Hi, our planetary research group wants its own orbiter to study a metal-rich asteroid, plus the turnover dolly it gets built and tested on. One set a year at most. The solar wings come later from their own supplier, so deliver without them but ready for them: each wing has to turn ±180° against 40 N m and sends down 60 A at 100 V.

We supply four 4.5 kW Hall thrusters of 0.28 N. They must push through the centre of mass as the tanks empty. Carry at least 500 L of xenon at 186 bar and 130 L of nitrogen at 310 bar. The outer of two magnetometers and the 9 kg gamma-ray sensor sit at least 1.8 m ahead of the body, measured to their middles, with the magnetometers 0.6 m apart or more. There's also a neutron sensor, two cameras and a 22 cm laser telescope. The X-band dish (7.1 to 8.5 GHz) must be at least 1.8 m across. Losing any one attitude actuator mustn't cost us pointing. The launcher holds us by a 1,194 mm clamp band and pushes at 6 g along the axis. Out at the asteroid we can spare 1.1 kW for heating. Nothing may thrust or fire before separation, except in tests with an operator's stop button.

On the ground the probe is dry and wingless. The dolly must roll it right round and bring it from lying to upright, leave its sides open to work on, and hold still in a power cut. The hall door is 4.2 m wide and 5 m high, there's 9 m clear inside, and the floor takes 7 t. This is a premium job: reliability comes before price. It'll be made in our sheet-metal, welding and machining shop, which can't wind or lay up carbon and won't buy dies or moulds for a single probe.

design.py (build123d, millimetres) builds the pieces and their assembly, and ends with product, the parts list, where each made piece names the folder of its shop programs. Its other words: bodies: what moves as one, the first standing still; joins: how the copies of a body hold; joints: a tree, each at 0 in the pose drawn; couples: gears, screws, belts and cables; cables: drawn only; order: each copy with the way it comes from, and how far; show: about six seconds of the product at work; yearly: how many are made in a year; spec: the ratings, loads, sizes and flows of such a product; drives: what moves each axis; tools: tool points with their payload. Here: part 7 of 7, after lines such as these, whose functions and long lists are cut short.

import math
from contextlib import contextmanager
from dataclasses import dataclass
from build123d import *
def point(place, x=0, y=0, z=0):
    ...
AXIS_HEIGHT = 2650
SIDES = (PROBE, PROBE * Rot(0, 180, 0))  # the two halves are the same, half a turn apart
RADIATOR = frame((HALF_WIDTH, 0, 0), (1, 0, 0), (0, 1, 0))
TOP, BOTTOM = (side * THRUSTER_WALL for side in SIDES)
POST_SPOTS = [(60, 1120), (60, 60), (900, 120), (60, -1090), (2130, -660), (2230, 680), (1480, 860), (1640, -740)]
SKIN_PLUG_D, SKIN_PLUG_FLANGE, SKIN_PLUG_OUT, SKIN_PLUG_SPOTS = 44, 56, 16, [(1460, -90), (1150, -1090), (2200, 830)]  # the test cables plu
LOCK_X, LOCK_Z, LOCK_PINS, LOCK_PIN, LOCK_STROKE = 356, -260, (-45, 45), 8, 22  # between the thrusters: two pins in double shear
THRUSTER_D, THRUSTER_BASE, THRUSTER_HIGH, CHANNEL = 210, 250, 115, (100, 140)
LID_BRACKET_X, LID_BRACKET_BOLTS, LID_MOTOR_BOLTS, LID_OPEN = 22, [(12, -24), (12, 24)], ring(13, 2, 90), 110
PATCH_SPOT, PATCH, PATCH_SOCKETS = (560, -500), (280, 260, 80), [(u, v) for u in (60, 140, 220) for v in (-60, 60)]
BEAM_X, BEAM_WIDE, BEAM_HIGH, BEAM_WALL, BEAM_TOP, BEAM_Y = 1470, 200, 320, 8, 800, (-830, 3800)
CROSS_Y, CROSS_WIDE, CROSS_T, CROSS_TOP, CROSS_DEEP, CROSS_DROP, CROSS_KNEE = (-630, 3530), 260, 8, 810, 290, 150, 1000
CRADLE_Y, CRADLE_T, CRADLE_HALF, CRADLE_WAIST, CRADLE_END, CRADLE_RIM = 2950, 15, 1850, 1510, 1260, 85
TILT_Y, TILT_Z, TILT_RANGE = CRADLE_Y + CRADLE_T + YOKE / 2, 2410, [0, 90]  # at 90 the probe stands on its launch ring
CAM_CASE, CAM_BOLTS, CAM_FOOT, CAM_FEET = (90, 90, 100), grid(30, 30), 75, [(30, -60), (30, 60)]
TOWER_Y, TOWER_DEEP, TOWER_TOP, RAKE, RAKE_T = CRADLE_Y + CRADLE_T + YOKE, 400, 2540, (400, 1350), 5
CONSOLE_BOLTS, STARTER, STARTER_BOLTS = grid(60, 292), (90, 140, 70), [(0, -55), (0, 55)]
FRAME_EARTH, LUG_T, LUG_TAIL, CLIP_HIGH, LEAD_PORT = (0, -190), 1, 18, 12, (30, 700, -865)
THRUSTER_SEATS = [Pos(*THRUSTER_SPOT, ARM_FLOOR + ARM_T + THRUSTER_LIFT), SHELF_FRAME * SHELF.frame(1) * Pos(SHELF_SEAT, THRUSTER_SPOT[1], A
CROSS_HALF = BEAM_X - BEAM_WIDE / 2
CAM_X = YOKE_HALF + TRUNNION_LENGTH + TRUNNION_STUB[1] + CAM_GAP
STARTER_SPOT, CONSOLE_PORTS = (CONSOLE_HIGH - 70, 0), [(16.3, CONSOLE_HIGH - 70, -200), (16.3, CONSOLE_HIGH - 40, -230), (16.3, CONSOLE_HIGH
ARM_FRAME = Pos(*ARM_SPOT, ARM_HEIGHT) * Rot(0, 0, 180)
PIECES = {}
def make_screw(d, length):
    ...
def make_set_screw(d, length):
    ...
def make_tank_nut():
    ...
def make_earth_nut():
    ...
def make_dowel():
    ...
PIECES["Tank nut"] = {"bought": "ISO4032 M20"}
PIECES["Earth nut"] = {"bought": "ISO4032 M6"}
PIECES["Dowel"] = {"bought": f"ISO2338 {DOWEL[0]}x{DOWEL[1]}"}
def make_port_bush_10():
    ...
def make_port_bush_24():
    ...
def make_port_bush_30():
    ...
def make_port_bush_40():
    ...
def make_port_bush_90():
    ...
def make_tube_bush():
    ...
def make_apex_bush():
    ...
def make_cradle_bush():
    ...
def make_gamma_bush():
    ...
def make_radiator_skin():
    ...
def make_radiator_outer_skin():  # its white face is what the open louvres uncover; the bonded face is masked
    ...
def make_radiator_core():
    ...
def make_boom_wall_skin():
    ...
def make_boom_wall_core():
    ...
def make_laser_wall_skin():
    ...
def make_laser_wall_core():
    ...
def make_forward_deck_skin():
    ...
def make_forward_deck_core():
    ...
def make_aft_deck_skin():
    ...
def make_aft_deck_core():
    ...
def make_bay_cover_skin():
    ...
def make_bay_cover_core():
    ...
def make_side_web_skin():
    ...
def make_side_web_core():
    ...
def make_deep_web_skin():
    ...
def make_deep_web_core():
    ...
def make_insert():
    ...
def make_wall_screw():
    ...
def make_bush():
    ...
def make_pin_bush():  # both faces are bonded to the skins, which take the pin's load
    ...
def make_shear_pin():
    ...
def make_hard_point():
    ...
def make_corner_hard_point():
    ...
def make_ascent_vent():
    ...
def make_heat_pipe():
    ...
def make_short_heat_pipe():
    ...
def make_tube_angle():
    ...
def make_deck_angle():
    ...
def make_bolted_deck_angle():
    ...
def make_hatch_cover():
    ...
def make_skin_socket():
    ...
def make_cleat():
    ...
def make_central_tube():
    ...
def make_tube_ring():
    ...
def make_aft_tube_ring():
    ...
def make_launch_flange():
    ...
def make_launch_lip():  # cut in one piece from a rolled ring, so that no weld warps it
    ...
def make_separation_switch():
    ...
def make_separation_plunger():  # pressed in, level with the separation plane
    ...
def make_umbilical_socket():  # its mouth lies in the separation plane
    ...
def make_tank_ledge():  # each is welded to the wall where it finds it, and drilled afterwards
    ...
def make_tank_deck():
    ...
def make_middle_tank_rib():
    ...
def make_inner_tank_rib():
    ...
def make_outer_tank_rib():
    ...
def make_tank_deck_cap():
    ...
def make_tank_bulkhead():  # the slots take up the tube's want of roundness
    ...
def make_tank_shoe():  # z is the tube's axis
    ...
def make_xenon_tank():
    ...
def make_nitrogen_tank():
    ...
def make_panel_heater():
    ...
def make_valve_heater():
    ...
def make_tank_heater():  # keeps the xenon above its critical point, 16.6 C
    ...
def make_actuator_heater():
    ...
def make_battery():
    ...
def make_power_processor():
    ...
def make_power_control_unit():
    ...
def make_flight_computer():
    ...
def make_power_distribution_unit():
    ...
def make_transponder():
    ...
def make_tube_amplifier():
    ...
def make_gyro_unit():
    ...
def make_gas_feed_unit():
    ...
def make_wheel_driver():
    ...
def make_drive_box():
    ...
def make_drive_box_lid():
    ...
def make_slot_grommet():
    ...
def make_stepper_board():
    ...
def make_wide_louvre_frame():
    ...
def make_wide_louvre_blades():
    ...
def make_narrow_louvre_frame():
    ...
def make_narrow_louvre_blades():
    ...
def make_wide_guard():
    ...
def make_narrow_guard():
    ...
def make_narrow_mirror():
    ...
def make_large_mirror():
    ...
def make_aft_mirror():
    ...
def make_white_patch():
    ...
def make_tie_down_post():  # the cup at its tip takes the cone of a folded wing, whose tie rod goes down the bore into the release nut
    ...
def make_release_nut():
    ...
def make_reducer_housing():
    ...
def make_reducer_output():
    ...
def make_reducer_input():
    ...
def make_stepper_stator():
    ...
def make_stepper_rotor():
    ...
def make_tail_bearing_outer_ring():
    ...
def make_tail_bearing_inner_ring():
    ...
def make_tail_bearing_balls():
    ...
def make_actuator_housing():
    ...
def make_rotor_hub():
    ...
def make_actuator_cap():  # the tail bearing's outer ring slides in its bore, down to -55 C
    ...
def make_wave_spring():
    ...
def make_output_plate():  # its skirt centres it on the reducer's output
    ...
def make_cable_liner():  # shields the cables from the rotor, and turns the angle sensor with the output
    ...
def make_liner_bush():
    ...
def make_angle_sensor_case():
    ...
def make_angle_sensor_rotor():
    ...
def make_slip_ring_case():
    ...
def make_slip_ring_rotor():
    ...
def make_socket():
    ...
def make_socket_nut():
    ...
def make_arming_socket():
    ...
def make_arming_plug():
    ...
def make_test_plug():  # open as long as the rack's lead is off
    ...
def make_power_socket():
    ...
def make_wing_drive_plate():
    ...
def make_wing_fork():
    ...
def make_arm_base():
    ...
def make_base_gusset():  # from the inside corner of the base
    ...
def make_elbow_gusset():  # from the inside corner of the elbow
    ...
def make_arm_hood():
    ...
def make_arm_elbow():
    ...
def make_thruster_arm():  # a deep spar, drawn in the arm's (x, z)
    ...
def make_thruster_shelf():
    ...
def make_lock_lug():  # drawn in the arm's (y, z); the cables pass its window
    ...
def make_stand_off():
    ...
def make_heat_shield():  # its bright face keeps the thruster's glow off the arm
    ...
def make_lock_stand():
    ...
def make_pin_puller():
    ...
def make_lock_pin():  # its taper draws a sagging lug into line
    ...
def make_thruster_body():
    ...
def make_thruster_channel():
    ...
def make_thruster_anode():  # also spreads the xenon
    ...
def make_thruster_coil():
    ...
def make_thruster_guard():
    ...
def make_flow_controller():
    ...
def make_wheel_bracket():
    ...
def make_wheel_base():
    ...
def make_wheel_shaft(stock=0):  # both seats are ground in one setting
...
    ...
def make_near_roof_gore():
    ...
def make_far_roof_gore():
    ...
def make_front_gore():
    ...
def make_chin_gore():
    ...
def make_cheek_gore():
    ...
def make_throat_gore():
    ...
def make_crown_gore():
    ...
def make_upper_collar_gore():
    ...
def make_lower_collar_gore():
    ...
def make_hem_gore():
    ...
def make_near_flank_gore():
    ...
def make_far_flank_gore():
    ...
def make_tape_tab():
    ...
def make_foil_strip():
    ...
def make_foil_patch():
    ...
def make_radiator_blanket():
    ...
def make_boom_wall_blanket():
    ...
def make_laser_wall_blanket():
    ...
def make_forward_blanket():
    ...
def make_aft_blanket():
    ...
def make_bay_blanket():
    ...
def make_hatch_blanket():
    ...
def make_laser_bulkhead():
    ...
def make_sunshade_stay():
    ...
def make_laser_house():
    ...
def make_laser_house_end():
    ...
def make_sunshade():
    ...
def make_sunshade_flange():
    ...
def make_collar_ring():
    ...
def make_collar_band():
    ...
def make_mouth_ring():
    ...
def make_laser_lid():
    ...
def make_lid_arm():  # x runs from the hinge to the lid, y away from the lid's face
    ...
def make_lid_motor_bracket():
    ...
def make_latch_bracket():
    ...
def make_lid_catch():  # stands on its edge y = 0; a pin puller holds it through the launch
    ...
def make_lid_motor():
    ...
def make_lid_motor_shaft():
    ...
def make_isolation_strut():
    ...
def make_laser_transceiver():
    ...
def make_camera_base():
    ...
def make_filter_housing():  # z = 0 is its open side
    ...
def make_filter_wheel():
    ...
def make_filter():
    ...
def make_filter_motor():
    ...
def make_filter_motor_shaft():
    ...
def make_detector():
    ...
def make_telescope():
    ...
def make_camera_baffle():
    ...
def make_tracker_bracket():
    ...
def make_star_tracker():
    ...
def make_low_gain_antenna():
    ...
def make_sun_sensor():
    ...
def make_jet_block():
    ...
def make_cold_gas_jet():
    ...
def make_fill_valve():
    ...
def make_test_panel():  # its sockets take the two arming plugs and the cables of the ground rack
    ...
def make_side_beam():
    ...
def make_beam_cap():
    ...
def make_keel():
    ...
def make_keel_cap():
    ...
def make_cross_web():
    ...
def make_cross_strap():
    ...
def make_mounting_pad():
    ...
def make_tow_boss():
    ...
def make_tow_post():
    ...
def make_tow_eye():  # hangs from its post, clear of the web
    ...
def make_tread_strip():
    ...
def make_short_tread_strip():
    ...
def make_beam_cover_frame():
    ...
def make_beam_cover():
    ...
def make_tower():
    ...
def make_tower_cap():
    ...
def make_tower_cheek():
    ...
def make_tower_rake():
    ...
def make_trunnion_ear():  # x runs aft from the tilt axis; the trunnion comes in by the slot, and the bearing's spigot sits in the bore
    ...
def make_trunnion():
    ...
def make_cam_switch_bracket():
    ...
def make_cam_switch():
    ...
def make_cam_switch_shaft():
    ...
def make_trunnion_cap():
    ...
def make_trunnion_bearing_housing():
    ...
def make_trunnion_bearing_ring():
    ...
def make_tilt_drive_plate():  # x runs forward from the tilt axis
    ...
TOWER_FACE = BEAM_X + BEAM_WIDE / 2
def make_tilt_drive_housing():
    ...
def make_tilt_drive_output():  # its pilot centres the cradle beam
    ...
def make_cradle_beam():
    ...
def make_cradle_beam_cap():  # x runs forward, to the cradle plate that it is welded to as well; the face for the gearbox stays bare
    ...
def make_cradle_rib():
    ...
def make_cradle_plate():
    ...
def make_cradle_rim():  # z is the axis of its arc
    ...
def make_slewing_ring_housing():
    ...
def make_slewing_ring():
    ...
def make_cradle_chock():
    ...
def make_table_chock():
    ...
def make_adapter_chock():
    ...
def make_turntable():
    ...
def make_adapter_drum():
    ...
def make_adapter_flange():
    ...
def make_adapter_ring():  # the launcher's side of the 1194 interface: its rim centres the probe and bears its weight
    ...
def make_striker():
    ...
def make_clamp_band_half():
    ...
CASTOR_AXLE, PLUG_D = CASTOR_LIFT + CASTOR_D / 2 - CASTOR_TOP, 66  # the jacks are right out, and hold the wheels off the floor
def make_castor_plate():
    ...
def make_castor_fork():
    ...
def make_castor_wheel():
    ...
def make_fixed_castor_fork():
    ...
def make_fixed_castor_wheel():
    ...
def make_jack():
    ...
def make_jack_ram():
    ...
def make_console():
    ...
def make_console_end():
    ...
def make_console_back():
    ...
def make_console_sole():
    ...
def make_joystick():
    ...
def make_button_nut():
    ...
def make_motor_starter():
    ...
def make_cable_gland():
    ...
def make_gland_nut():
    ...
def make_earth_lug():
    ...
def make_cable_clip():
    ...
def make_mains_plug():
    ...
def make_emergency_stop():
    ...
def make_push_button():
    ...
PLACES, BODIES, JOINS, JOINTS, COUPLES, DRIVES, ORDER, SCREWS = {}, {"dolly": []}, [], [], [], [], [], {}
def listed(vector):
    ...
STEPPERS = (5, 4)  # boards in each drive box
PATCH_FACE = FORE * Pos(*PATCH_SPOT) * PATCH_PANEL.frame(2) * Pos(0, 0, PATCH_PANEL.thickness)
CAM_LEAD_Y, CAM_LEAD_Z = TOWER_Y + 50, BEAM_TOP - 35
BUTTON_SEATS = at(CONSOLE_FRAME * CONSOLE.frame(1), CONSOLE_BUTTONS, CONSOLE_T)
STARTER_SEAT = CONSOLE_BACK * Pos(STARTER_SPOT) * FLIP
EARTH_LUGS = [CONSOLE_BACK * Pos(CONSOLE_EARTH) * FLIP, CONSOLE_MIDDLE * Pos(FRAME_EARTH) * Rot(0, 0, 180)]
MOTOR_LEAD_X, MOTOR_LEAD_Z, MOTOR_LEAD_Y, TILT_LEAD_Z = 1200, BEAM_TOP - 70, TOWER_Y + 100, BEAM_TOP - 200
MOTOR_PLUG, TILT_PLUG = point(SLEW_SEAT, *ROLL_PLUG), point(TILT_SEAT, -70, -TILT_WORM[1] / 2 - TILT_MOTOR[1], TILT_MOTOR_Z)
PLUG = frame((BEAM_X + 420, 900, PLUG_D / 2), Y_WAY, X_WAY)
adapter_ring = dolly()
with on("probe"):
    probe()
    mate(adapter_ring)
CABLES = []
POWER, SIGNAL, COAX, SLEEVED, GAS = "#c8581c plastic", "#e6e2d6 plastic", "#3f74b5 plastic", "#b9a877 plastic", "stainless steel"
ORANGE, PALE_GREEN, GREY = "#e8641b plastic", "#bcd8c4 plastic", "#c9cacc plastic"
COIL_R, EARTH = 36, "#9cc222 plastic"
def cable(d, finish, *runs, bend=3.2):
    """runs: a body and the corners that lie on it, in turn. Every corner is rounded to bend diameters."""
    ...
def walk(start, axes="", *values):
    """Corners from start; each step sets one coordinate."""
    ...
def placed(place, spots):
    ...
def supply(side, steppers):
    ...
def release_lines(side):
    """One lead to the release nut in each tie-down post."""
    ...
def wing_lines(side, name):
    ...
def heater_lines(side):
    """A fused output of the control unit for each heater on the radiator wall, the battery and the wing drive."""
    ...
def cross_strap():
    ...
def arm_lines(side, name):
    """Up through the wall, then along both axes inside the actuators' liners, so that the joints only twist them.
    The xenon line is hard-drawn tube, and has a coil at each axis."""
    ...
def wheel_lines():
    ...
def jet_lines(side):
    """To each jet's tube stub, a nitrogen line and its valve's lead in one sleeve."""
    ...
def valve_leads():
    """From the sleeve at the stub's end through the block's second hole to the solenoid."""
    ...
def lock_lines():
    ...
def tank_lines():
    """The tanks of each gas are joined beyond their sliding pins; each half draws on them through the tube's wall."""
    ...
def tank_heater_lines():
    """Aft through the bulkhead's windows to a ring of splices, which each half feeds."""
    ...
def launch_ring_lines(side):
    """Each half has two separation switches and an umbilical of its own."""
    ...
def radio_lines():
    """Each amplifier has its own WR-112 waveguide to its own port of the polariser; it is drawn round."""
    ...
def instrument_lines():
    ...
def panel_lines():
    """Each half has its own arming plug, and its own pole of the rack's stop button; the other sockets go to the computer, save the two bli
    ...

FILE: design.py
def test_lines():
    """Left on the louvre wall while the probe is on the ground. All plug in from outside; the orange pair's far end is parked on a blind socket."""
    wall, mouth = SIDES[0] * RADIATOR, SKIN_PLUG_OUT - 4
    (u, v), (a, b), (c, d) = SKIN_PLUG_SPOTS
    top, aft, low = POST_SPOTS[6], POST_SPOTS[5], POST_SPOTS[3]
    for k in (-1, 1):
        loop = [(u + 8 * k, v - 5, mouth), (u + 8 * k, v - 5, 110), (1720 + 20 * k, v - 30, 110), (1720 + 20 * k, 110, 120), (1500 + 16 * k, 200, 130),
                (top[0] - 70, top[1] + 60, 140 + 10 * k), (top[0] + 90, top[1] + 60, 140 + 10 * k), (1900, aft[1] + 30, 130 + 10 * k), (c + 8 * k, d, 130), (c + 8 * k, d, mouth)]
        cable(14, ORANGE, "probe", placed(wall, loop))
    run = [(u, v + 10, mouth), (u, v + 10, 170), (1420, 330, 170), (900, 330, 120), (300, 330, 60), (-110, POST_SPOTS[1][1] + 70, 60)]
    x, y = PATCH_SOCKETS[-1]
    cable(9, GREY, "probe", placed(wall, run) + placed(PATCH_FACE, [(x, y, 120), (x, y, 1)]))
    for k, sag in enumerate((130, 260)):
        u, v = PATCH_SOCKETS[2 * k + 1]
        plug = placed(PATCH_FACE, [(u, v, 1), (u, v, 90)])
        edge = placed(wall, [(-110, -420 - 60 * k, 60 + 30 * k), (-60, low[1] - 60, 100), (250, low[1] - sag, 100), (750, b - 20, 80), (a + 12 * k - 6, b, 80), (a + 12 * k - 6, b, mouth)])
        cable(9, PALE_GREEN, "probe", plug + edge, bend=5)


def dolly_lines():
    length, width, height = STARTER
    for k, seat in enumerate(BUTTON_SEATS):
        cable(3, SIGNAL, "dolly", placed(seat, [(0, 0, -30), (0, 0, -48)]) + placed(STARTER_SEAT, walk((-length / 2 - 18, 20 * k - 40, height / 2), "x", -length / 2)))
    inboard = CROSS_HALF - CLIP_HIGH
    exits = [placed(STARTER_SEAT, walk((u - STARTER_SPOT[0], width / 2, height - 20), "yz", -v, -62)) for _, u, v in CONSOLE_PORTS]
    along = walk((inboard, 600, MOTOR_LEAD_Z), "yz", MOTOR_LEAD_Y, TILT_Z - 380)
    slack = [(MOTOR_LEAD_X + 90, TILT_Y + 130, TILT_Z - 380), (MOTOR_LEAD_X + 60, TILT_Y + 30, TILT_Z - 600)]  # a hanging loop under the tilt axis
    behind = CRADLE_Y + CRADLE_T + CLIP_HIGH
    on_cradle = [(MOTOR_LEAD_X + 20, TILT_Y - 40, TILT_Z - 230), *walk((MOTOR_LEAD_X, behind, TILT_Z - 230), "z", TILT_Z - 420),
                 *walk((LEAD_PORT[1], behind + 40, AXIS_HEIGHT + LEAD_PORT[2]), "y", MOTOR_PLUG.Y - 25), MOTOR_PLUG + Vector(90, 0, 0), MOTOR_PLUG]
    cable(9, "black rubber", "dolly", exits[0] + walk(exits[0][-1], "z", MOTOR_LEAD_Z)[1:] + along + slack, "cradle", on_cradle)
    round_the_front = walk(exits[2][-1], "z", TILT_LEAD_Z)[1:] + walk((inboard, CROSS_Y[0] + CROSS_WIDE / 2 + CLIP_HIGH, TILT_LEAD_Z), "xyz", -inboard, TOWER_Y - RAKE[0] - 30, BEAM_TOP + 20)
    up_the_tower = walk(round_the_front[-1], "xyzxyz", -TOWER_FACE - CLIP_HIGH, MOTOR_LEAD_Y, TILT_PLUG.Z - 120, *TILT_PLUG)[1:]
    cable(9, "black rubber", "dolly", exits[2] + round_the_front + up_the_tower)
    to_the_switch = walk((inboard, 600, CAM_LEAD_Z), "yzyxz", CAM_LEAD_Y, TILT_Z - 350, TILT_Y, CAM_X + CAM_CASE[2] / 2, TILT_Z - CAM_CASE[0] / 2)
    cable(7, "black rubber", "dolly", exits[3] + walk(exits[3][-1], "z", CAM_LEAD_Z)[1:] + to_the_switch)
    stud, screw = (placed(lug, [(LUG_TAIL, 0, LUG_T), (LUG_TAIL + 20, 0, 14)]) for lug in EARTH_LUGS)
    cable(4, EARTH, "dolly", placed(STARTER_SEAT, walk((length / 2 - 10, -width / 2, 30), "y", -width / 2 - 30)) + stud[::-1])
    cable(4, EARTH, "dolly", stud + screw[::-1])
    over = [(BEAM_X - 60, 520, BEAM_TOP + 20), (BEAM_X + BEAM_WIDE / 2 + 30, 620, BEAM_TOP + 20), (BEAM_X + 200, 640, PLUG_D / 2)]
    cable(10, ORANGE, "dolly", exits[1] + walk(exits[1][-1], "y", 380)[1:] + over + placed(PLUG, [(0, 0, -150), (0, 0, 0)]))


for half, wing, arm, count in zip(SIDES, ("near wing", "far wing"), ("top arm", "bottom arm"), STEPPERS):
    supply(half, count)
    wing_lines(half, wing)
    release_lines(half)
    arm_lines(half, arm)
    jet_lines(half)
    heater_lines(half)
    launch_ring_lines(half)
for lines in (cross_strap, valve_leads, lock_lines, wheel_lines, tank_lines, tank_heater_lines, radio_lines, instrument_lines, panel_lines, test_lines, dolly_lines):
    lines()


def copies(name, piece):
    return [place * piece for place in PLACES[name]]


def both_arms(joint, value):
    return {f"{arm} arm {joint}": value for arm in ("top", "bottom")}


def all_locks(value):
    return {**both_arms("lock 1", value), **both_arms("lock 2", value), "lid lock": value}


if __name__ == "__main__":
    assembly = Compound(children=[
        *copies("Cross web", make_cross_web()),  # Cross web
        *copies("Cross strap", make_cross_strap()),  # Cross strap
        *copies("Mounting pad", make_mounting_pad()),  # Mounting pad
        *copies("Tow boss", make_tow_boss()),  # Tow boss
        *copies("Side beam", make_side_beam()),  # Side beam
        *copies("Keel", make_keel()),  # Keel
        *copies("Beam cap", make_beam_cap()),  # Beam cap
        *copies("Keel cap", make_keel_cap()),  # Keel cap
        *copies("Tower", make_tower()),  # Tower
        *copies("Tower cap", make_tower_cap()),  # Tower cap
        *copies("Tower cheek", make_tower_cheek()),  # Tower cheek
        *copies("Tower rake", make_tower_rake()),  # Tower rake
        *copies("Beam cover frame", make_beam_cover_frame()),  # Beam cover frame
        *copies("Trunnion ear", make_trunnion_ear()),  # Trunnion ear
        *copies("Tilt drive plate", make_tilt_drive_plate()),  # Tilt drive plate
        *copies("Dowel", make_dowel()),  # Dowel
        *copies("Castor plate", make_castor_plate()),  # Castor plate
        *copies("Castor fork", make_castor_fork()),  # Castor fork
        *copies("Castor wheel", make_castor_wheel()),  # Castor wheel
        *copies("Fixed castor fork", make_fixed_castor_fork()),  # Fixed castor fork
        *copies("Fixed castor wheel", make_fixed_castor_wheel()),  # Fixed castor wheel
        *copies("Jack", make_jack()),  # Jack
        *copies("Jack ram", make_jack_ram()),  # Jack ram
        *copies("Cradle plate", make_cradle_plate()),  # Cradle plate
        *copies("Cradle beam", make_cradle_beam()),  # Cradle beam
        *copies("Cradle beam cap", make_cradle_beam_cap()),  # Cradle beam cap
        *copies("Trunnion cap", make_trunnion_cap()),  # Trunnion cap
        *copies("Trunnion", make_trunnion()),  # Trunnion
        *copies("Cradle rib", make_cradle_rib()),  # Cradle rib
        *copies("Cradle rim", make_cradle_rim()),  # Cradle rim
        *copies("Trunnion bearing housing", make_trunnion_bearing_housing()),  # Trunnion bearing housing
        *copies("Trunnion bearing ring", make_trunnion_bearing_ring()),  # Trunnion bearing ring
        *copies("Tilt drive housing", make_tilt_drive_housing()),  # Tilt drive housing
        *copies("Tilt drive output", make_tilt_drive_output()),  # Tilt drive output
        *copies("Cam switch bracket", make_cam_switch_bracket()),  # Cam switch bracket
        *copies("Cam switch", make_cam_switch()),  # Cam switch
        *copies("Cam switch shaft", make_cam_switch_shaft()),  # Cam switch shaft
        *copies("Tow post", make_tow_post()),  # Tow post
        *copies("Tow eye", make_tow_eye()),  # Tow eye
        *copies("Beam cover", make_beam_cover()),  # Beam cover
        *copies("Tread strip", make_tread_strip()),  # Tread strip
        *copies("Short tread strip", make_short_tread_strip()),  # Short tread strip
        *copies("Console", make_console()),  # Console
        *copies("Console back", make_console_back()),  # Console back
        *copies("Console end", make_console_end()),  # Console end
        *copies("Console sole", make_console_sole()),  # Console sole
        *copies("Emergency stop", make_emergency_stop()),  # Emergency stop
        *copies("Joystick", make_joystick()),  # Joystick
        *copies("Push button", make_push_button()),  # Push button
        *copies("Button nut", make_button_nut()),  # Button nut
        *copies("Motor starter", make_motor_starter()),  # Motor starter
        *copies("Cable gland", make_cable_gland()),  # Cable gland
        *copies("Gland nut", make_gland_nut()),  # Gland nut
        *copies("Earth lug", make_earth_lug()),  # Earth lug
        *copies("Earth nut", make_earth_nut()),  # Earth nut
        *copies("Cable clip", make_cable_clip()),  # Cable clip
        *copies("Mains plug", make_mains_plug()),  # Mains plug
        *copies("Cradle bush", make_cradle_bush()),  # Cradle bush
        *copies("Cradle chock", make_cradle_chock()),  # Cradle chock
        *copies("Slewing ring housing", make_slewing_ring_housing()),  # Slewing ring housing
        *copies("Slewing ring", make_slewing_ring()),  # Slewing ring
        *copies("Turntable", make_turntable()),  # Turntable
        *copies("Adapter drum", make_adapter_drum()),  # Adapter drum
        *copies("Adapter flange", make_adapter_flange()),  # Adapter flange
        *copies("Table chock", make_table_chock()),  # Table chock
        *copies("Adapter chock", make_adapter_chock()),  # Adapter chock
        *copies("Adapter ring", make_adapter_ring()),  # Adapter ring
        *copies("Striker", make_striker()),  # Striker
        *copies("Aft deck skin", make_aft_deck_skin()),  # Aft deck skin
        *copies("Aft deck core", make_aft_deck_core()),  # Aft deck core
        *copies("Insert", make_insert()),  # Insert
        *copies("Port bush 30", make_port_bush_30()),  # Port bush 30
        *copies("Cleat", make_cleat()),  # Cleat
        *copies("Wheel bracket", make_wheel_bracket()),  # Wheel bracket
        *copies("Wheel shaft", make_wheel_shaft()),  # Wheel shaft
        *copies("Flywheel", make_flywheel()),  # Flywheel
        *copies("Wheel plug", make_wheel_plug()),  # Wheel plug
        *copies("Socket", make_socket()),  # Socket
        *copies("Wheel base", make_wheel_base()),  # Wheel base
        *copies("Wheel stator", make_wheel_stator()),  # Wheel stator
        *copies("Wheel bearing outer ring", make_wheel_bearing_outer_ring()),  # Wheel bearing outer ring
        *copies("Wheel bearing inner ring", make_wheel_bearing_inner_ring()),  # Wheel bearing inner ring
        *copies("Bearing retainer", make_bearing_retainer()),  # Bearing retainer
        *copies("Wheel spacer", make_wheel_spacer()),  # Wheel spacer
        *copies("Wheel rotor", make_wheel_rotor()),  # Wheel rotor
        *copies("Wheel washer", make_wheel_washer()),  # Wheel washer
        *copies("Wire guard", make_wire_guard()),  # Wire guard
        *copies("Wheel cover", make_wheel_cover()),  # Wheel cover
        *copies("Wheel vent", make_wheel_vent()),  # Wheel vent
        *copies("Launch flange", make_launch_flange()),  # Launch flange
        *copies("Forward deck skin", make_forward_deck_skin()),  # Forward deck skin
        *copies("Forward deck core", make_forward_deck_core()),  # Forward deck core
        *copies("Bush", make_bush()),  # Bush
        *copies("Hard point", make_hard_point()),  # Hard point
        *copies("Corner hard point", make_corner_hard_point()),  # Corner hard point
        *copies("Port bush 24", make_port_bush_24()),  # Port bush 24
        *copies("Port bush 40", make_port_bush_40()),  # Port bush 40
        *copies("Centre node", make_centre_node()),  # Centre node
        *copies("Top tie", make_top_tie()),  # Top tie
        *copies("Mast node", make_mast_node()),  # Mast node
        *copies("Slant tie", make_slant_tie()),  # Slant tie
        *copies("Side node", make_side_node()),  # Side node
        *copies("Side tie", make_side_tie()),  # Side tie
        *copies("Upper magnetometer mast", make_upper_magnetometer_mast()),  # Upper magnetometer mast
        *copies("Sensor saddle", make_sensor_saddle()),  # Sensor saddle
        *copies("Upper apex strut", make_upper_apex_strut()),  # Upper apex strut
        *copies("Lower apex strut", make_lower_apex_strut()),  # Lower apex strut
        *copies("Side apex strut", make_side_apex_strut()),  # Side apex strut
        *copies("Apex node", make_apex_node()),  # Apex node
        *copies("Lower magnetometer mast", make_lower_magnetometer_mast()),  # Lower magnetometer mast
        *copies("Cross strut", make_cross_strut()),  # Cross strut
        *copies("Corner brace", make_corner_brace()),  # Corner brace
        *copies("Corner foot", make_corner_foot()),  # Corner foot
        *copies("Upper gamma mast", make_upper_gamma_mast()),  # Upper gamma mast
        *copies("Lower gamma mast", make_lower_gamma_mast()),  # Lower gamma mast
        *copies("Side strut", make_side_strut()),  # Side strut
        *copies("Strut foot", make_strut_foot()),  # Strut foot
        *copies("Far strut", make_far_strut()),  # Far strut
        *copies("Inner strut", make_inner_strut()),  # Inner strut
        *copies("Tip mast", make_tip_mast()),  # Tip mast
        *copies("Mast cap", make_mast_cap()),  # Mast cap
        *copies("Apex bush", make_apex_bush()),  # Apex bush
        *copies("Gamma bracket", make_gamma_bracket()),  # Gamma bracket
        *copies("Central tube", make_central_tube()),  # Central tube
        *copies("Aft tube ring", make_aft_tube_ring()),  # Aft tube ring
        *copies("Tube ring", make_tube_ring()),  # Tube ring
        *copies("Tank deck", make_tank_deck()),  # Tank deck
        *copies("Middle tank rib", make_middle_tank_rib()),  # Middle tank rib
        *copies("Inner tank rib", make_inner_tank_rib()),  # Inner tank rib
        *copies("Outer tank rib", make_outer_tank_rib()),  # Outer tank rib
        *copies("Tank deck cap", make_tank_deck_cap()),  # Tank deck cap
        *copies("Nitrogen tank", make_nitrogen_tank()),  # Nitrogen tank
        *copies("Tank nut", make_tank_nut()),  # Tank nut
        *copies("Tank ledge", make_tank_ledge()),  # Tank ledge
        *copies("Xenon tank", make_xenon_tank()),  # Xenon tank
        *copies("Tank heater", make_tank_heater()),  # Tank heater
        *copies("Tank shoe", make_tank_shoe()),  # Tank shoe
        *copies("Tank bulkhead", make_tank_bulkhead()),  # Tank bulkhead
        *copies("Tube bush", make_tube_bush()),  # Tube bush
        *copies("Launch lip", make_launch_lip()),  # Launch lip
        *copies("Separation switch", make_separation_switch()),  # Separation switch
        *copies("Separation plunger", make_separation_plunger()),  # Separation plunger
        *copies("Umbilical socket", make_umbilical_socket()),  # Umbilical socket
        *copies("Side web skin", make_side_web_skin()),  # Side web skin
        *copies("Side web core", make_side_web_core()),  # Side web core
        *copies("Port bush 90", make_port_bush_90()),  # Port bush 90
        *copies("Tube angle", make_tube_angle()),  # Tube angle
        *copies("Bolted deck angle", make_bolted_deck_angle()),  # Bolted deck angle
        *copies("Deck angle", make_deck_angle()),  # Deck angle
        *copies("Deep web skin", make_deep_web_skin()),  # Deep web skin
        *copies("Deep web core", make_deep_web_core()),  # Deep web core
        *copies("Jet block", make_jet_block()),  # Jet block
        *copies("Cold gas jet", make_cold_gas_jet()),  # Cold gas jet
        *copies("Fill valve", make_fill_valve()),  # Fill valve
        *copies("Low-gain antenna", make_low_gain_antenna()),  # Low-gain antenna
        *copies("Waveguide launcher", make_waveguide_launcher()),  # Waveguide launcher
        *copies("Radiator skin", make_radiator_skin()),  # Radiator skin
        *copies("Radiator core", make_radiator_core()),  # Radiator core
        *copies("Pin bush", make_pin_bush()),  # Pin bush
        *copies("Heat pipe", make_heat_pipe()),  # Heat pipe
        *copies("Short heat pipe", make_short_heat_pipe()),  # Short heat pipe
        *copies("Radiator outer skin", make_radiator_outer_skin()),  # Radiator outer skin
        *copies("Port bush 10", make_port_bush_10()),  # Port bush 10
        *copies("Panel heater", make_panel_heater()),  # Panel heater
        *copies("Skin socket", make_skin_socket()),  # Skin socket
        *copies("Tie-down post", make_tie_down_post()),  # Tie-down post
        *copies("Release nut", make_release_nut()),  # Release nut
        *copies("Battery", make_battery()),  # Battery
        *copies("Power processor", make_power_processor()),  # Power processor
        *copies("Power control unit", make_power_control_unit()),  # Power control unit
        *copies("Flight computer", make_flight_computer()),  # Flight computer
        *copies("Power distribution unit", make_power_distribution_unit()),  # Power distribution unit
        *copies("Transponder", make_transponder()),  # Transponder
        *copies("Tube amplifier", make_tube_amplifier()),  # Tube amplifier
        *copies("Gyro unit", make_gyro_unit()),  # Gyro unit
        *copies("Gas feed unit", make_gas_feed_unit()),  # Gas feed unit
        *copies("Wheel driver", make_wheel_driver()),  # Wheel driver
        *copies("Drive box", make_drive_box()),  # Drive box
        *copies("Slot grommet", make_slot_grommet()),  # Slot grommet
        *copies("Stepper board", make_stepper_board()),  # Stepper board
        *copies("Drive box lid", make_drive_box_lid()),  # Drive box lid
        *copies("Wall screw", make_wall_screw()),  # Wall screw
        *copies("Shear pin", make_shear_pin()),  # Shear pin
        *copies("Wing drive plate", make_wing_drive_plate()),  # Wing drive plate
        *copies("Reducer housing", make_reducer_housing()),  # Reducer housing
        *copies("Reducer output", make_reducer_output()),  # Reducer output
        *copies("Reducer input", make_reducer_input()),  # Reducer input
        *copies("Rotor hub", make_rotor_hub()),  # Rotor hub
        *copies("Stepper rotor", make_stepper_rotor()),  # Stepper rotor
        *copies("Cable liner", make_cable_liner()),  # Cable liner
        *copies("Output plate", make_output_plate()),  # Output plate
        *copies("Liner bush", make_liner_bush()),  # Liner bush
        *copies("Actuator housing", make_actuator_housing()),  # Actuator housing
        *copies("Stepper stator", make_stepper_stator()),  # Stepper stator
        *copies("Actuator heater", make_actuator_heater()),  # Actuator heater
        *copies("Tail bearing outer ring", make_tail_bearing_outer_ring()),  # Tail bearing outer ring
        *copies("Tail bearing balls", make_tail_bearing_balls()),  # Tail bearing balls
        *copies("Tail bearing inner ring", make_tail_bearing_inner_ring()),  # Tail bearing inner ring
        *copies("Wave spring", make_wave_spring()),  # Wave spring
        *copies("Actuator cap", make_actuator_cap()),  # Actuator cap
        *copies("Slip ring case", make_slip_ring_case()),  # Slip ring case
        *copies("Slip ring rotor", make_slip_ring_rotor()),  # Slip ring rotor
        *copies("Wing fork", make_wing_fork()),  # Wing fork
        *copies("Power socket", make_power_socket()),  # Power socket
        *copies("Boom wall skin", make_boom_wall_skin()),  # Boom wall skin
        *copies("Boom wall core", make_boom_wall_core()),  # Boom wall core
        *copies("Boom wall blanket", make_boom_wall_blanket()),  # Boom wall blanket

        *copies("Tape tab", make_tape_tab()),  # Tape tab
        *copies("Sun sensor", make_sun_sensor()),  # Sun sensor
        *copies("Arm elbow", make_arm_elbow()),  # Arm elbow
        *copies("Elbow gusset", make_elbow_gusset()),  # Elbow gusset
        *copies("Thruster shelf", make_thruster_shelf()),  # Thruster shelf
        *copies("Lock lug", make_lock_lug()),  # Lock lug
        *copies("Thruster arm", make_thruster_arm()),  # Thruster arm
        *copies("Arm base", make_arm_base()),  # Arm base
        *copies("Base gusset", make_base_gusset()),  # Base gusset
        *copies("Angle sensor case", make_angle_sensor_case()),  # Angle sensor case
        *copies("Angle sensor rotor", make_angle_sensor_rotor()),  # Angle sensor rotor
        *copies("Flow controller", make_flow_controller()),  # Flow controller
        *copies("Valve heater", make_valve_heater()),  # Valve heater
        *copies("Stand-off", make_stand_off()),  # Stand-off
        *copies("Heat shield", make_heat_shield()),  # Heat shield
        *copies("Thruster body", make_thruster_body()),  # Thruster body
        *copies("Thruster channel", make_thruster_channel()),  # Thruster channel
        *copies("Thruster anode", make_thruster_anode()),  # Thruster anode
        *copies("Thruster coil", make_thruster_coil()),  # Thruster coil
        *copies("Thruster guard", make_thruster_guard()),  # Thruster guard
        *copies("Lock stand", make_lock_stand()),  # Lock stand
        *copies("Arm hood", make_arm_hood()),  # Arm hood
        *copies("Pin puller", make_pin_puller()),  # Pin puller
        *copies("Lock pin", make_lock_pin()),  # Lock pin
        *copies("Laser wall skin", make_laser_wall_skin()),  # Laser wall skin
        *copies("Laser wall core", make_laser_wall_core()),  # Laser wall core
        *copies("Laser wall blanket", make_laser_wall_blanket()),  # Laser wall blanket
        *copies("Narrow mirror", make_narrow_mirror()),  # Narrow mirror
        *copies("Large mirror", make_large_mirror()),  # Large mirror
        *copies("Aft mirror", make_aft_mirror()),  # Aft mirror
        *copies("White patch", make_white_patch()),  # White patch
        *copies("Radiator blanket", make_radiator_blanket()),  # Radiator blanket
        *copies("Foil strip", make_foil_strip()),  # Foil strip
        *copies("Wide louvre frame", make_wide_louvre_frame()),  # Wide louvre frame
        *copies("Wide louvre blades", make_wide_louvre_blades()),  # Wide louvre blades
        *copies("Wide guard", make_wide_guard()),  # Wide guard
        *copies("Narrow louvre frame", make_narrow_louvre_frame()),  # Narrow louvre frame
        *copies("Narrow louvre blades", make_narrow_louvre_blades()),  # Narrow louvre blades
        *copies("Narrow guard", make_narrow_guard()),  # Narrow guard
        *copies("Tracker bracket", make_tracker_bracket()),  # Tracker bracket
        *copies("Star tracker", make_star_tracker()),  # Star tracker
        *copies("Camera base", make_camera_base()),  # Camera base
        *copies("Filter motor", make_filter_motor()),  # Filter motor
        *copies("Filter motor shaft", make_filter_motor_shaft()),  # Filter motor shaft
        *copies("Detector", make_detector()),  # Detector
        *copies("Filter wheel", make_filter_wheel()),  # Filter wheel
        *copies("Filter", make_filter()),  # Filter
        *copies("Filter housing", make_filter_housing()),  # Filter housing
        *copies("Telescope", make_telescope()),  # Telescope
        *copies("Camera baffle", make_camera_baffle()),  # Camera baffle
        *copies("Lid arm", make_lid_arm()),  # Lid arm
        *copies("Laser lid", make_laser_lid()),  # Laser lid
        *copies("Lid catch", make_lid_catch()),  # Lid catch
        *copies("Laser bulkhead", make_laser_bulkhead()),  # Laser bulkhead
        *copies("Isolation strut", make_isolation_strut()),  # Isolation strut
        *copies("Sunshade", make_sunshade()),  # Sunshade
        *copies("Sunshade flange", make_sunshade_flange()),  # Sunshade flange
        *copies("Sunshade stay", make_sunshade_stay()),  # Sunshade stay
        *copies("Collar ring", make_collar_ring()),  # Collar ring
        *copies("Collar band", make_collar_band()),  # Collar band
        *copies("Mouth ring", make_mouth_ring()),  # Mouth ring
        *copies("Lid motor bracket", make_lid_motor_bracket()),  # Lid motor bracket
        *copies("Lid motor", make_lid_motor()),  # Lid motor
        *copies("Lid motor shaft", make_lid_motor_shaft()),  # Lid motor shaft
        *copies("Latch bracket", make_latch_bracket()),  # Latch bracket
        *copies("Laser transceiver", make_laser_transceiver()),  # Laser transceiver
        *copies("Laser house", make_laser_house()),  # Laser house
        *copies("Laser house end", make_laser_house_end()),  # Laser house end
        *copies("Aft blanket", make_aft_blanket()),  # Aft blanket
        *copies("Ascent vent", make_ascent_vent()),  # Ascent vent
        *copies("Forward blanket", make_forward_blanket()),  # Forward blanket
        *copies("Foil patch", make_foil_patch()),  # Foil patch
        *copies("Test panel", make_test_panel()),  # Test panel
        *copies("Arming socket", make_arming_socket()),  # Arming socket
        *copies("Socket nut", make_socket_nut()),  # Socket nut
        *copies("Test plug", make_test_plug()),  # Test plug
        *copies("Arming plug", make_arming_plug()),  # Arming plug
        *copies("Dish hub", make_dish_hub()),  # Dish hub
        *copies("Dish strut A", make_dish_strut_a()),  # Dish strut A
        *copies("Dish strut B", make_dish_strut_b()),  # Dish strut B
        *copies("Dish foot", make_dish_foot()),  # Dish foot
        *copies("Dish strut C", make_dish_strut_c()),  # Dish strut C
        *copies("Dish strut D", make_dish_strut_d()),  # Dish strut D
        *copies("Dish strut E", make_dish_strut_e()),  # Dish strut E
        *copies("Dish strut F", make_dish_strut_f()),  # Dish strut F
        *copies("Polariser", make_polariser()),  # Polariser
        *copies("Feed plate", make_feed_plate()),  # Feed plate
        *copies("Feed horn", make_feed_horn()),  # Feed horn
        *copies("Feed stay", make_feed_stay()),  # Feed stay
        *copies("Subreflector", make_subreflector()),  # Subreflector
        *copies("Dish back", make_dish_back()),  # Dish back
        *copies("Dish core", make_dish_core()),  # Dish core
        *copies("Dish", make_dish()),  # Dish
        *copies("Dish pilot", make_dish_pilot()),  # Dish pilot
        *copies("Near roof gore", make_near_roof_gore()),  # Near roof gore
        *copies("Far roof gore", make_far_roof_gore()),  # Far roof gore
        *copies("Front gore", make_front_gore()),  # Front gore
        *copies("Chin gore", make_chin_gore()),  # Chin gore
        *copies("Cheek gore", make_cheek_gore()),  # Cheek gore
        *copies("Throat gore", make_throat_gore()),  # Throat gore
        *copies("Crown gore", make_crown_gore()),  # Crown gore
        *copies("Upper collar gore", make_upper_collar_gore()),  # Upper collar gore
        *copies("Lower collar gore", make_lower_collar_gore()),  # Lower collar gore
        *copies("Hem gore", make_hem_gore()),  # Hem gore
        *copies("Near flank gore", make_near_flank_gore()),  # Near flank gore
        *copies("Far flank gore", make_far_flank_gore()),  # Far flank gore
        *copies("Dish cover", make_dish_cover()),  # Dish cover
        *copies("Rim tab", make_rim_tab()),  # Rim tab
        *copies("Seam tape", make_seam_tape()),  # Seam tape
        *copies("Magnetometer", make_magnetometer()),  # Magnetometer
        *copies("Neutron spectrometer", make_neutron_spectrometer()),  # Neutron spectrometer
        *copies("Gamma bush", make_gamma_bush()),  # Gamma bush
        *copies("Gamma spectrometer", make_gamma_spectrometer()),  # Gamma spectrometer
        *copies("Gamma radiator", make_gamma_radiator()),  # Gamma radiator
        *copies("Gamma nose", make_gamma_nose()),  # Gamma nose
        *copies("Hatch cover", make_hatch_cover()),  # Hatch cover
        *copies("Hatch blanket", make_hatch_blanket()),  # Hatch blanket
        *copies("Bay cover skin", make_bay_cover_skin()),  # Bay cover skin
        *copies("Bay cover core", make_bay_cover_core()),  # Bay cover core
        *copies("Bay blanket", make_bay_blanket()),  # Bay blanket
        *copies("Clamp band half", make_clamp_band_half()),  # Clamp band half
        *copies("Set screw M3x6", make_set_screw(3, 6)),  # Set screw M3x6
        *copies("Screw M3x8", make_screw(3, 8)),  # Screw M3x8
        *copies("Screw M3x10", make_screw(3, 10)),  # Screw M3x10
        *copies("Screw M3x20", make_screw(3, 20)),  # Screw M3x20
        *copies("Screw M4x8", make_screw(4, 8)),  # Screw M4x8
        *copies("Screw M4x10", make_screw(4, 10)),  # Screw M4x10
        *copies("Set screw M4x10", make_set_screw(4, 10)),  # Set screw M4x10
        *copies("Screw M4x12", make_screw(4, 12)),  # Screw M4x12
        *copies("Screw M4x16", make_screw(4, 16)),  # Screw M4x16
        *copies("Screw M4x20", make_screw(4, 20)),  # Screw M4x20
        *copies("Screw M4x30", make_screw(4, 30)),  # Screw M4x30
        *copies("Set screw M5x6", make_set_screw(5, 6)),  # Set screw M5x6
        *copies("Screw M5x8", make_screw(5, 8)),  # Screw M5x8
        *copies("Screw M5x10", make_screw(5, 10)),  # Screw M5x10
        *copies("Set screw M5x10", make_set_screw(5, 10)),  # Set screw M5x10
        *copies("Screw M5x12", make_screw(5, 12)),  # Screw M5x12
        *copies("Screw M5x16", make_screw(5, 16)),  # Screw M5x16
        *copies("Screw M5x20", make_screw(5, 20)),  # Screw M5x20
        *copies("Screw M5x30", make_screw(5, 30)),  # Screw M5x30
        *copies("Screw M5x35", make_screw(5, 35)),  # Screw M5x35
        *copies("Screw M5x40", make_screw(5, 40)),  # Screw M5x40
        *copies("Screw M5x45", make_screw(5, 45)),  # Screw M5x45
        *copies("Screw M5x50", make_screw(5, 50)),  # Screw M5x50
        *copies("Screw M5x80", make_screw(5, 80)),  # Screw M5x80
        *copies("Screw M6x8", make_screw(6, 8)),  # Screw M6x8
        *copies("Screw M6x10", make_screw(6, 10)),  # Screw M6x10
        *copies("Screw M6x20", make_screw(6, 20)),  # Screw M6x20
        *copies("Screw M6x25", make_screw(6, 25)),  # Screw M6x25
        *copies("Screw M8x16", make_screw(8, 16)),  # Screw M8x16
        *copies("Screw M8x20", make_screw(8, 20)),  # Screw M8x20
        *copies("Screw M8x25", make_screw(8, 25)),  # Screw M8x25
        *copies("Screw M8x30", make_screw(8, 30)),  # Screw M8x30
        *copies("Screw M8x35", make_screw(8, 35)),  # Screw M8x35
        *copies("Set screw M10x12", make_set_screw(10, 12)),  # Set screw M10x12
        *copies("Screw M12x35", make_screw(12, 35)),  # Screw M12x35
        *copies("Screw M12x45", make_screw(12, 45)),  # Screw M12x45
        *copies("Screw M12x70", make_screw(12, 70)),  # Screw M12x70
        *copies("Screw M16x35", make_screw(16, 35)),  # Screw M16x35
        *copies("Screw M16x40", make_screw(16, 40)),  # Screw M16x40
        *copies("Screw M16x50", make_screw(16, 50)),  # Screw M16x50
        *copies("Screw M20x40", make_screw(20, 40)),  # Screw M20x40
    ])

product = {
    "name": "Asteroid probe on its turnover dolly",
    "yearly": 1,

    "pieces": {**PIECES, **SCREWS},
    "bodies": BODIES,
    "joins": JOINS,  # "glue" is also potting, retaining compound, and the tape and lacing of the blankets
    "joints": JOINTS,
    "couples": COUPLES,
    "drives": DRIVES,
    "tools": [{"on": f"Thruster shelf-{k}", "at": listed(point(wall * ARM_FRAME * THRUSTER_SEATS[1], z=THRUSTER_HIGH)), "payload_kg": 0}  # the thrusters are its whole load
              for k, wall in enumerate((TOP, BOTTOM), 1)],
    # Every supply cable also carries a pair of the serial bus. The harness is laced to stand-offs, which are left out
    # 100 V, 60 A: wing > slip ring > power control unit, with the fused battery across it; on to the distribution unit (10 A), and through a contactor to the power processor (45 A).
    #   A cable joins the two control units, so that both wings feed the thruster that fires. On the ground, the skin sockets feed and monitor the control unit;
    #   on the pad each half's umbilical does, and talks to its computer.
    # Heaters, 100 V, 940 W in all: fused outputs of the control unit, which no relay or software can switch off. Thermostats alone work them:
    #   on each half 4 x 75 W over the radiator's heat pipes, 75 W on the battery, 3 x 12 W on the actuators and 2 x 4 W on the flow controllers; 15 W on each xenon tank.
    # 300 V, 15 A: power processor > one cable through both arm axes to each thruster, with its cathode, coil and flow controller leads.
    # 28 V, 30 A: distribution unit, each output behind a latching current limiter. Always on: computer, transponder and the arming loop.
    #   Behind the arming relay: amplifier, gas feed unit, two wheel drivers (an output each), laser transceiver, the stepper boards (1 A each), and, one at a time at 2 A,
    #   the eight release nuts, the other half's two pin pullers and (far half) the lid's.
    # Arming loop, one for each half, wired double and with no software in it: distribution unit > that half's arming plug > either of its two separation switches
    #   or, beside them, the rack's stop button > the arming relay's coil, and by a lead the contactor in the control unit.
    #   On the dolly the strikers hold the switches open, so pressing stop or pulling a plug drops relay and contactor. In the fairing the rack is unplugged, and all is dead.
    #   On the ground a test plug in each arming plug's place puts one more contact of the stop button in series, which no switch can bypass.
    #   At separation the switches close for good; their second poles tell the computer, by the distribution unit, to open the wings.
    # Radio: transponder > coax > amplifier > its antenna switch > waveguide to the dish's polariser (0.1 dB a metre), or coax to a low-gain horn.
    # Stepper boards 1 to 3: wing, arm pitch and arm yaw; one cable to the actuator's socket, one to its potentiometer. Near boards 4 and 5: filter wheels. Far board 4: laser lid.
    # Wheel drivers: one for each wheel, two to a case, with one cable for phases and Hall sensors to its stator. Gas feed unit: each jet's valve lead runs with its nitrogen line.
    # Computer: gyro, star trackers, sun sensors, detectors, magnetometers, spectrometers, the other half, and three sockets of the test panel.
    # Dolly, 400 V, 6 A: mains plug > motor starter > one lead each to the gear motors of roll and tilt. Joystick and buttons work the starter at 24 V; the emergency stop drops its contactor.
    #   One lead brings the cam switch's four contacts to the starter: two end the tilt at 0 and 90 degrees, and two more drop the contactor half a degree beyond.
    #   The tilt motor's lead has seven cores: three of them serve the gearbox's torque relay, which at 36 kN m, or without supply, bars the way down and leaves the way up free.
    #   The earth core goes on from the starter to a stud in the console and a screw in the frame.
    "cables": CABLES,
    "order": ORDER,
    "show": [
        {"move": all_locks(LOCK_STROKE), "seconds": 0.3},
        {"move": {**both_arms("pitch", 36), "laser lid": LID_OPEN, "near wing": 90, "far wing": -90, "filter wheel 1": 135, "filter wheel 2": 135}, "seconds": 1},
        {"move": {**both_arms("yaw", -7), "dolly roll": 80, **{f"wheel {k}": 720 for k in (1, 2, 3, 4)}}, "seconds": 1.2},
        {"move": {**both_arms("pitch", 80), **both_arms("yaw", 30), "near wing": -90, "far wing": 90}, "seconds": 1},
        {"move": {**both_arms("yaw", -30), "dolly roll": -60}, "seconds": 1},
        {"move": both_arms("yaw", 0), "seconds": 0.4},
        {"move": {**both_arms("pitch", 0), "laser lid": 0, "near wing": 0, "far wing": 0, "dolly roll": 0}, "seconds": 1},
        {"move": all_locks(0), "seconds": 0.2},
        {"move": {"dolly tilt": TILT_RANGE[1]}, "seconds": 1.3},
        {"move": {"dolly tilt": 0}, "seconds": 1}],
    # Mass: 1,620 kg dry, less two wings of an estimated 140 kg each, plus an estimated 4,200 kg of dolly.
    "spec": {"grams": 5540000},
}
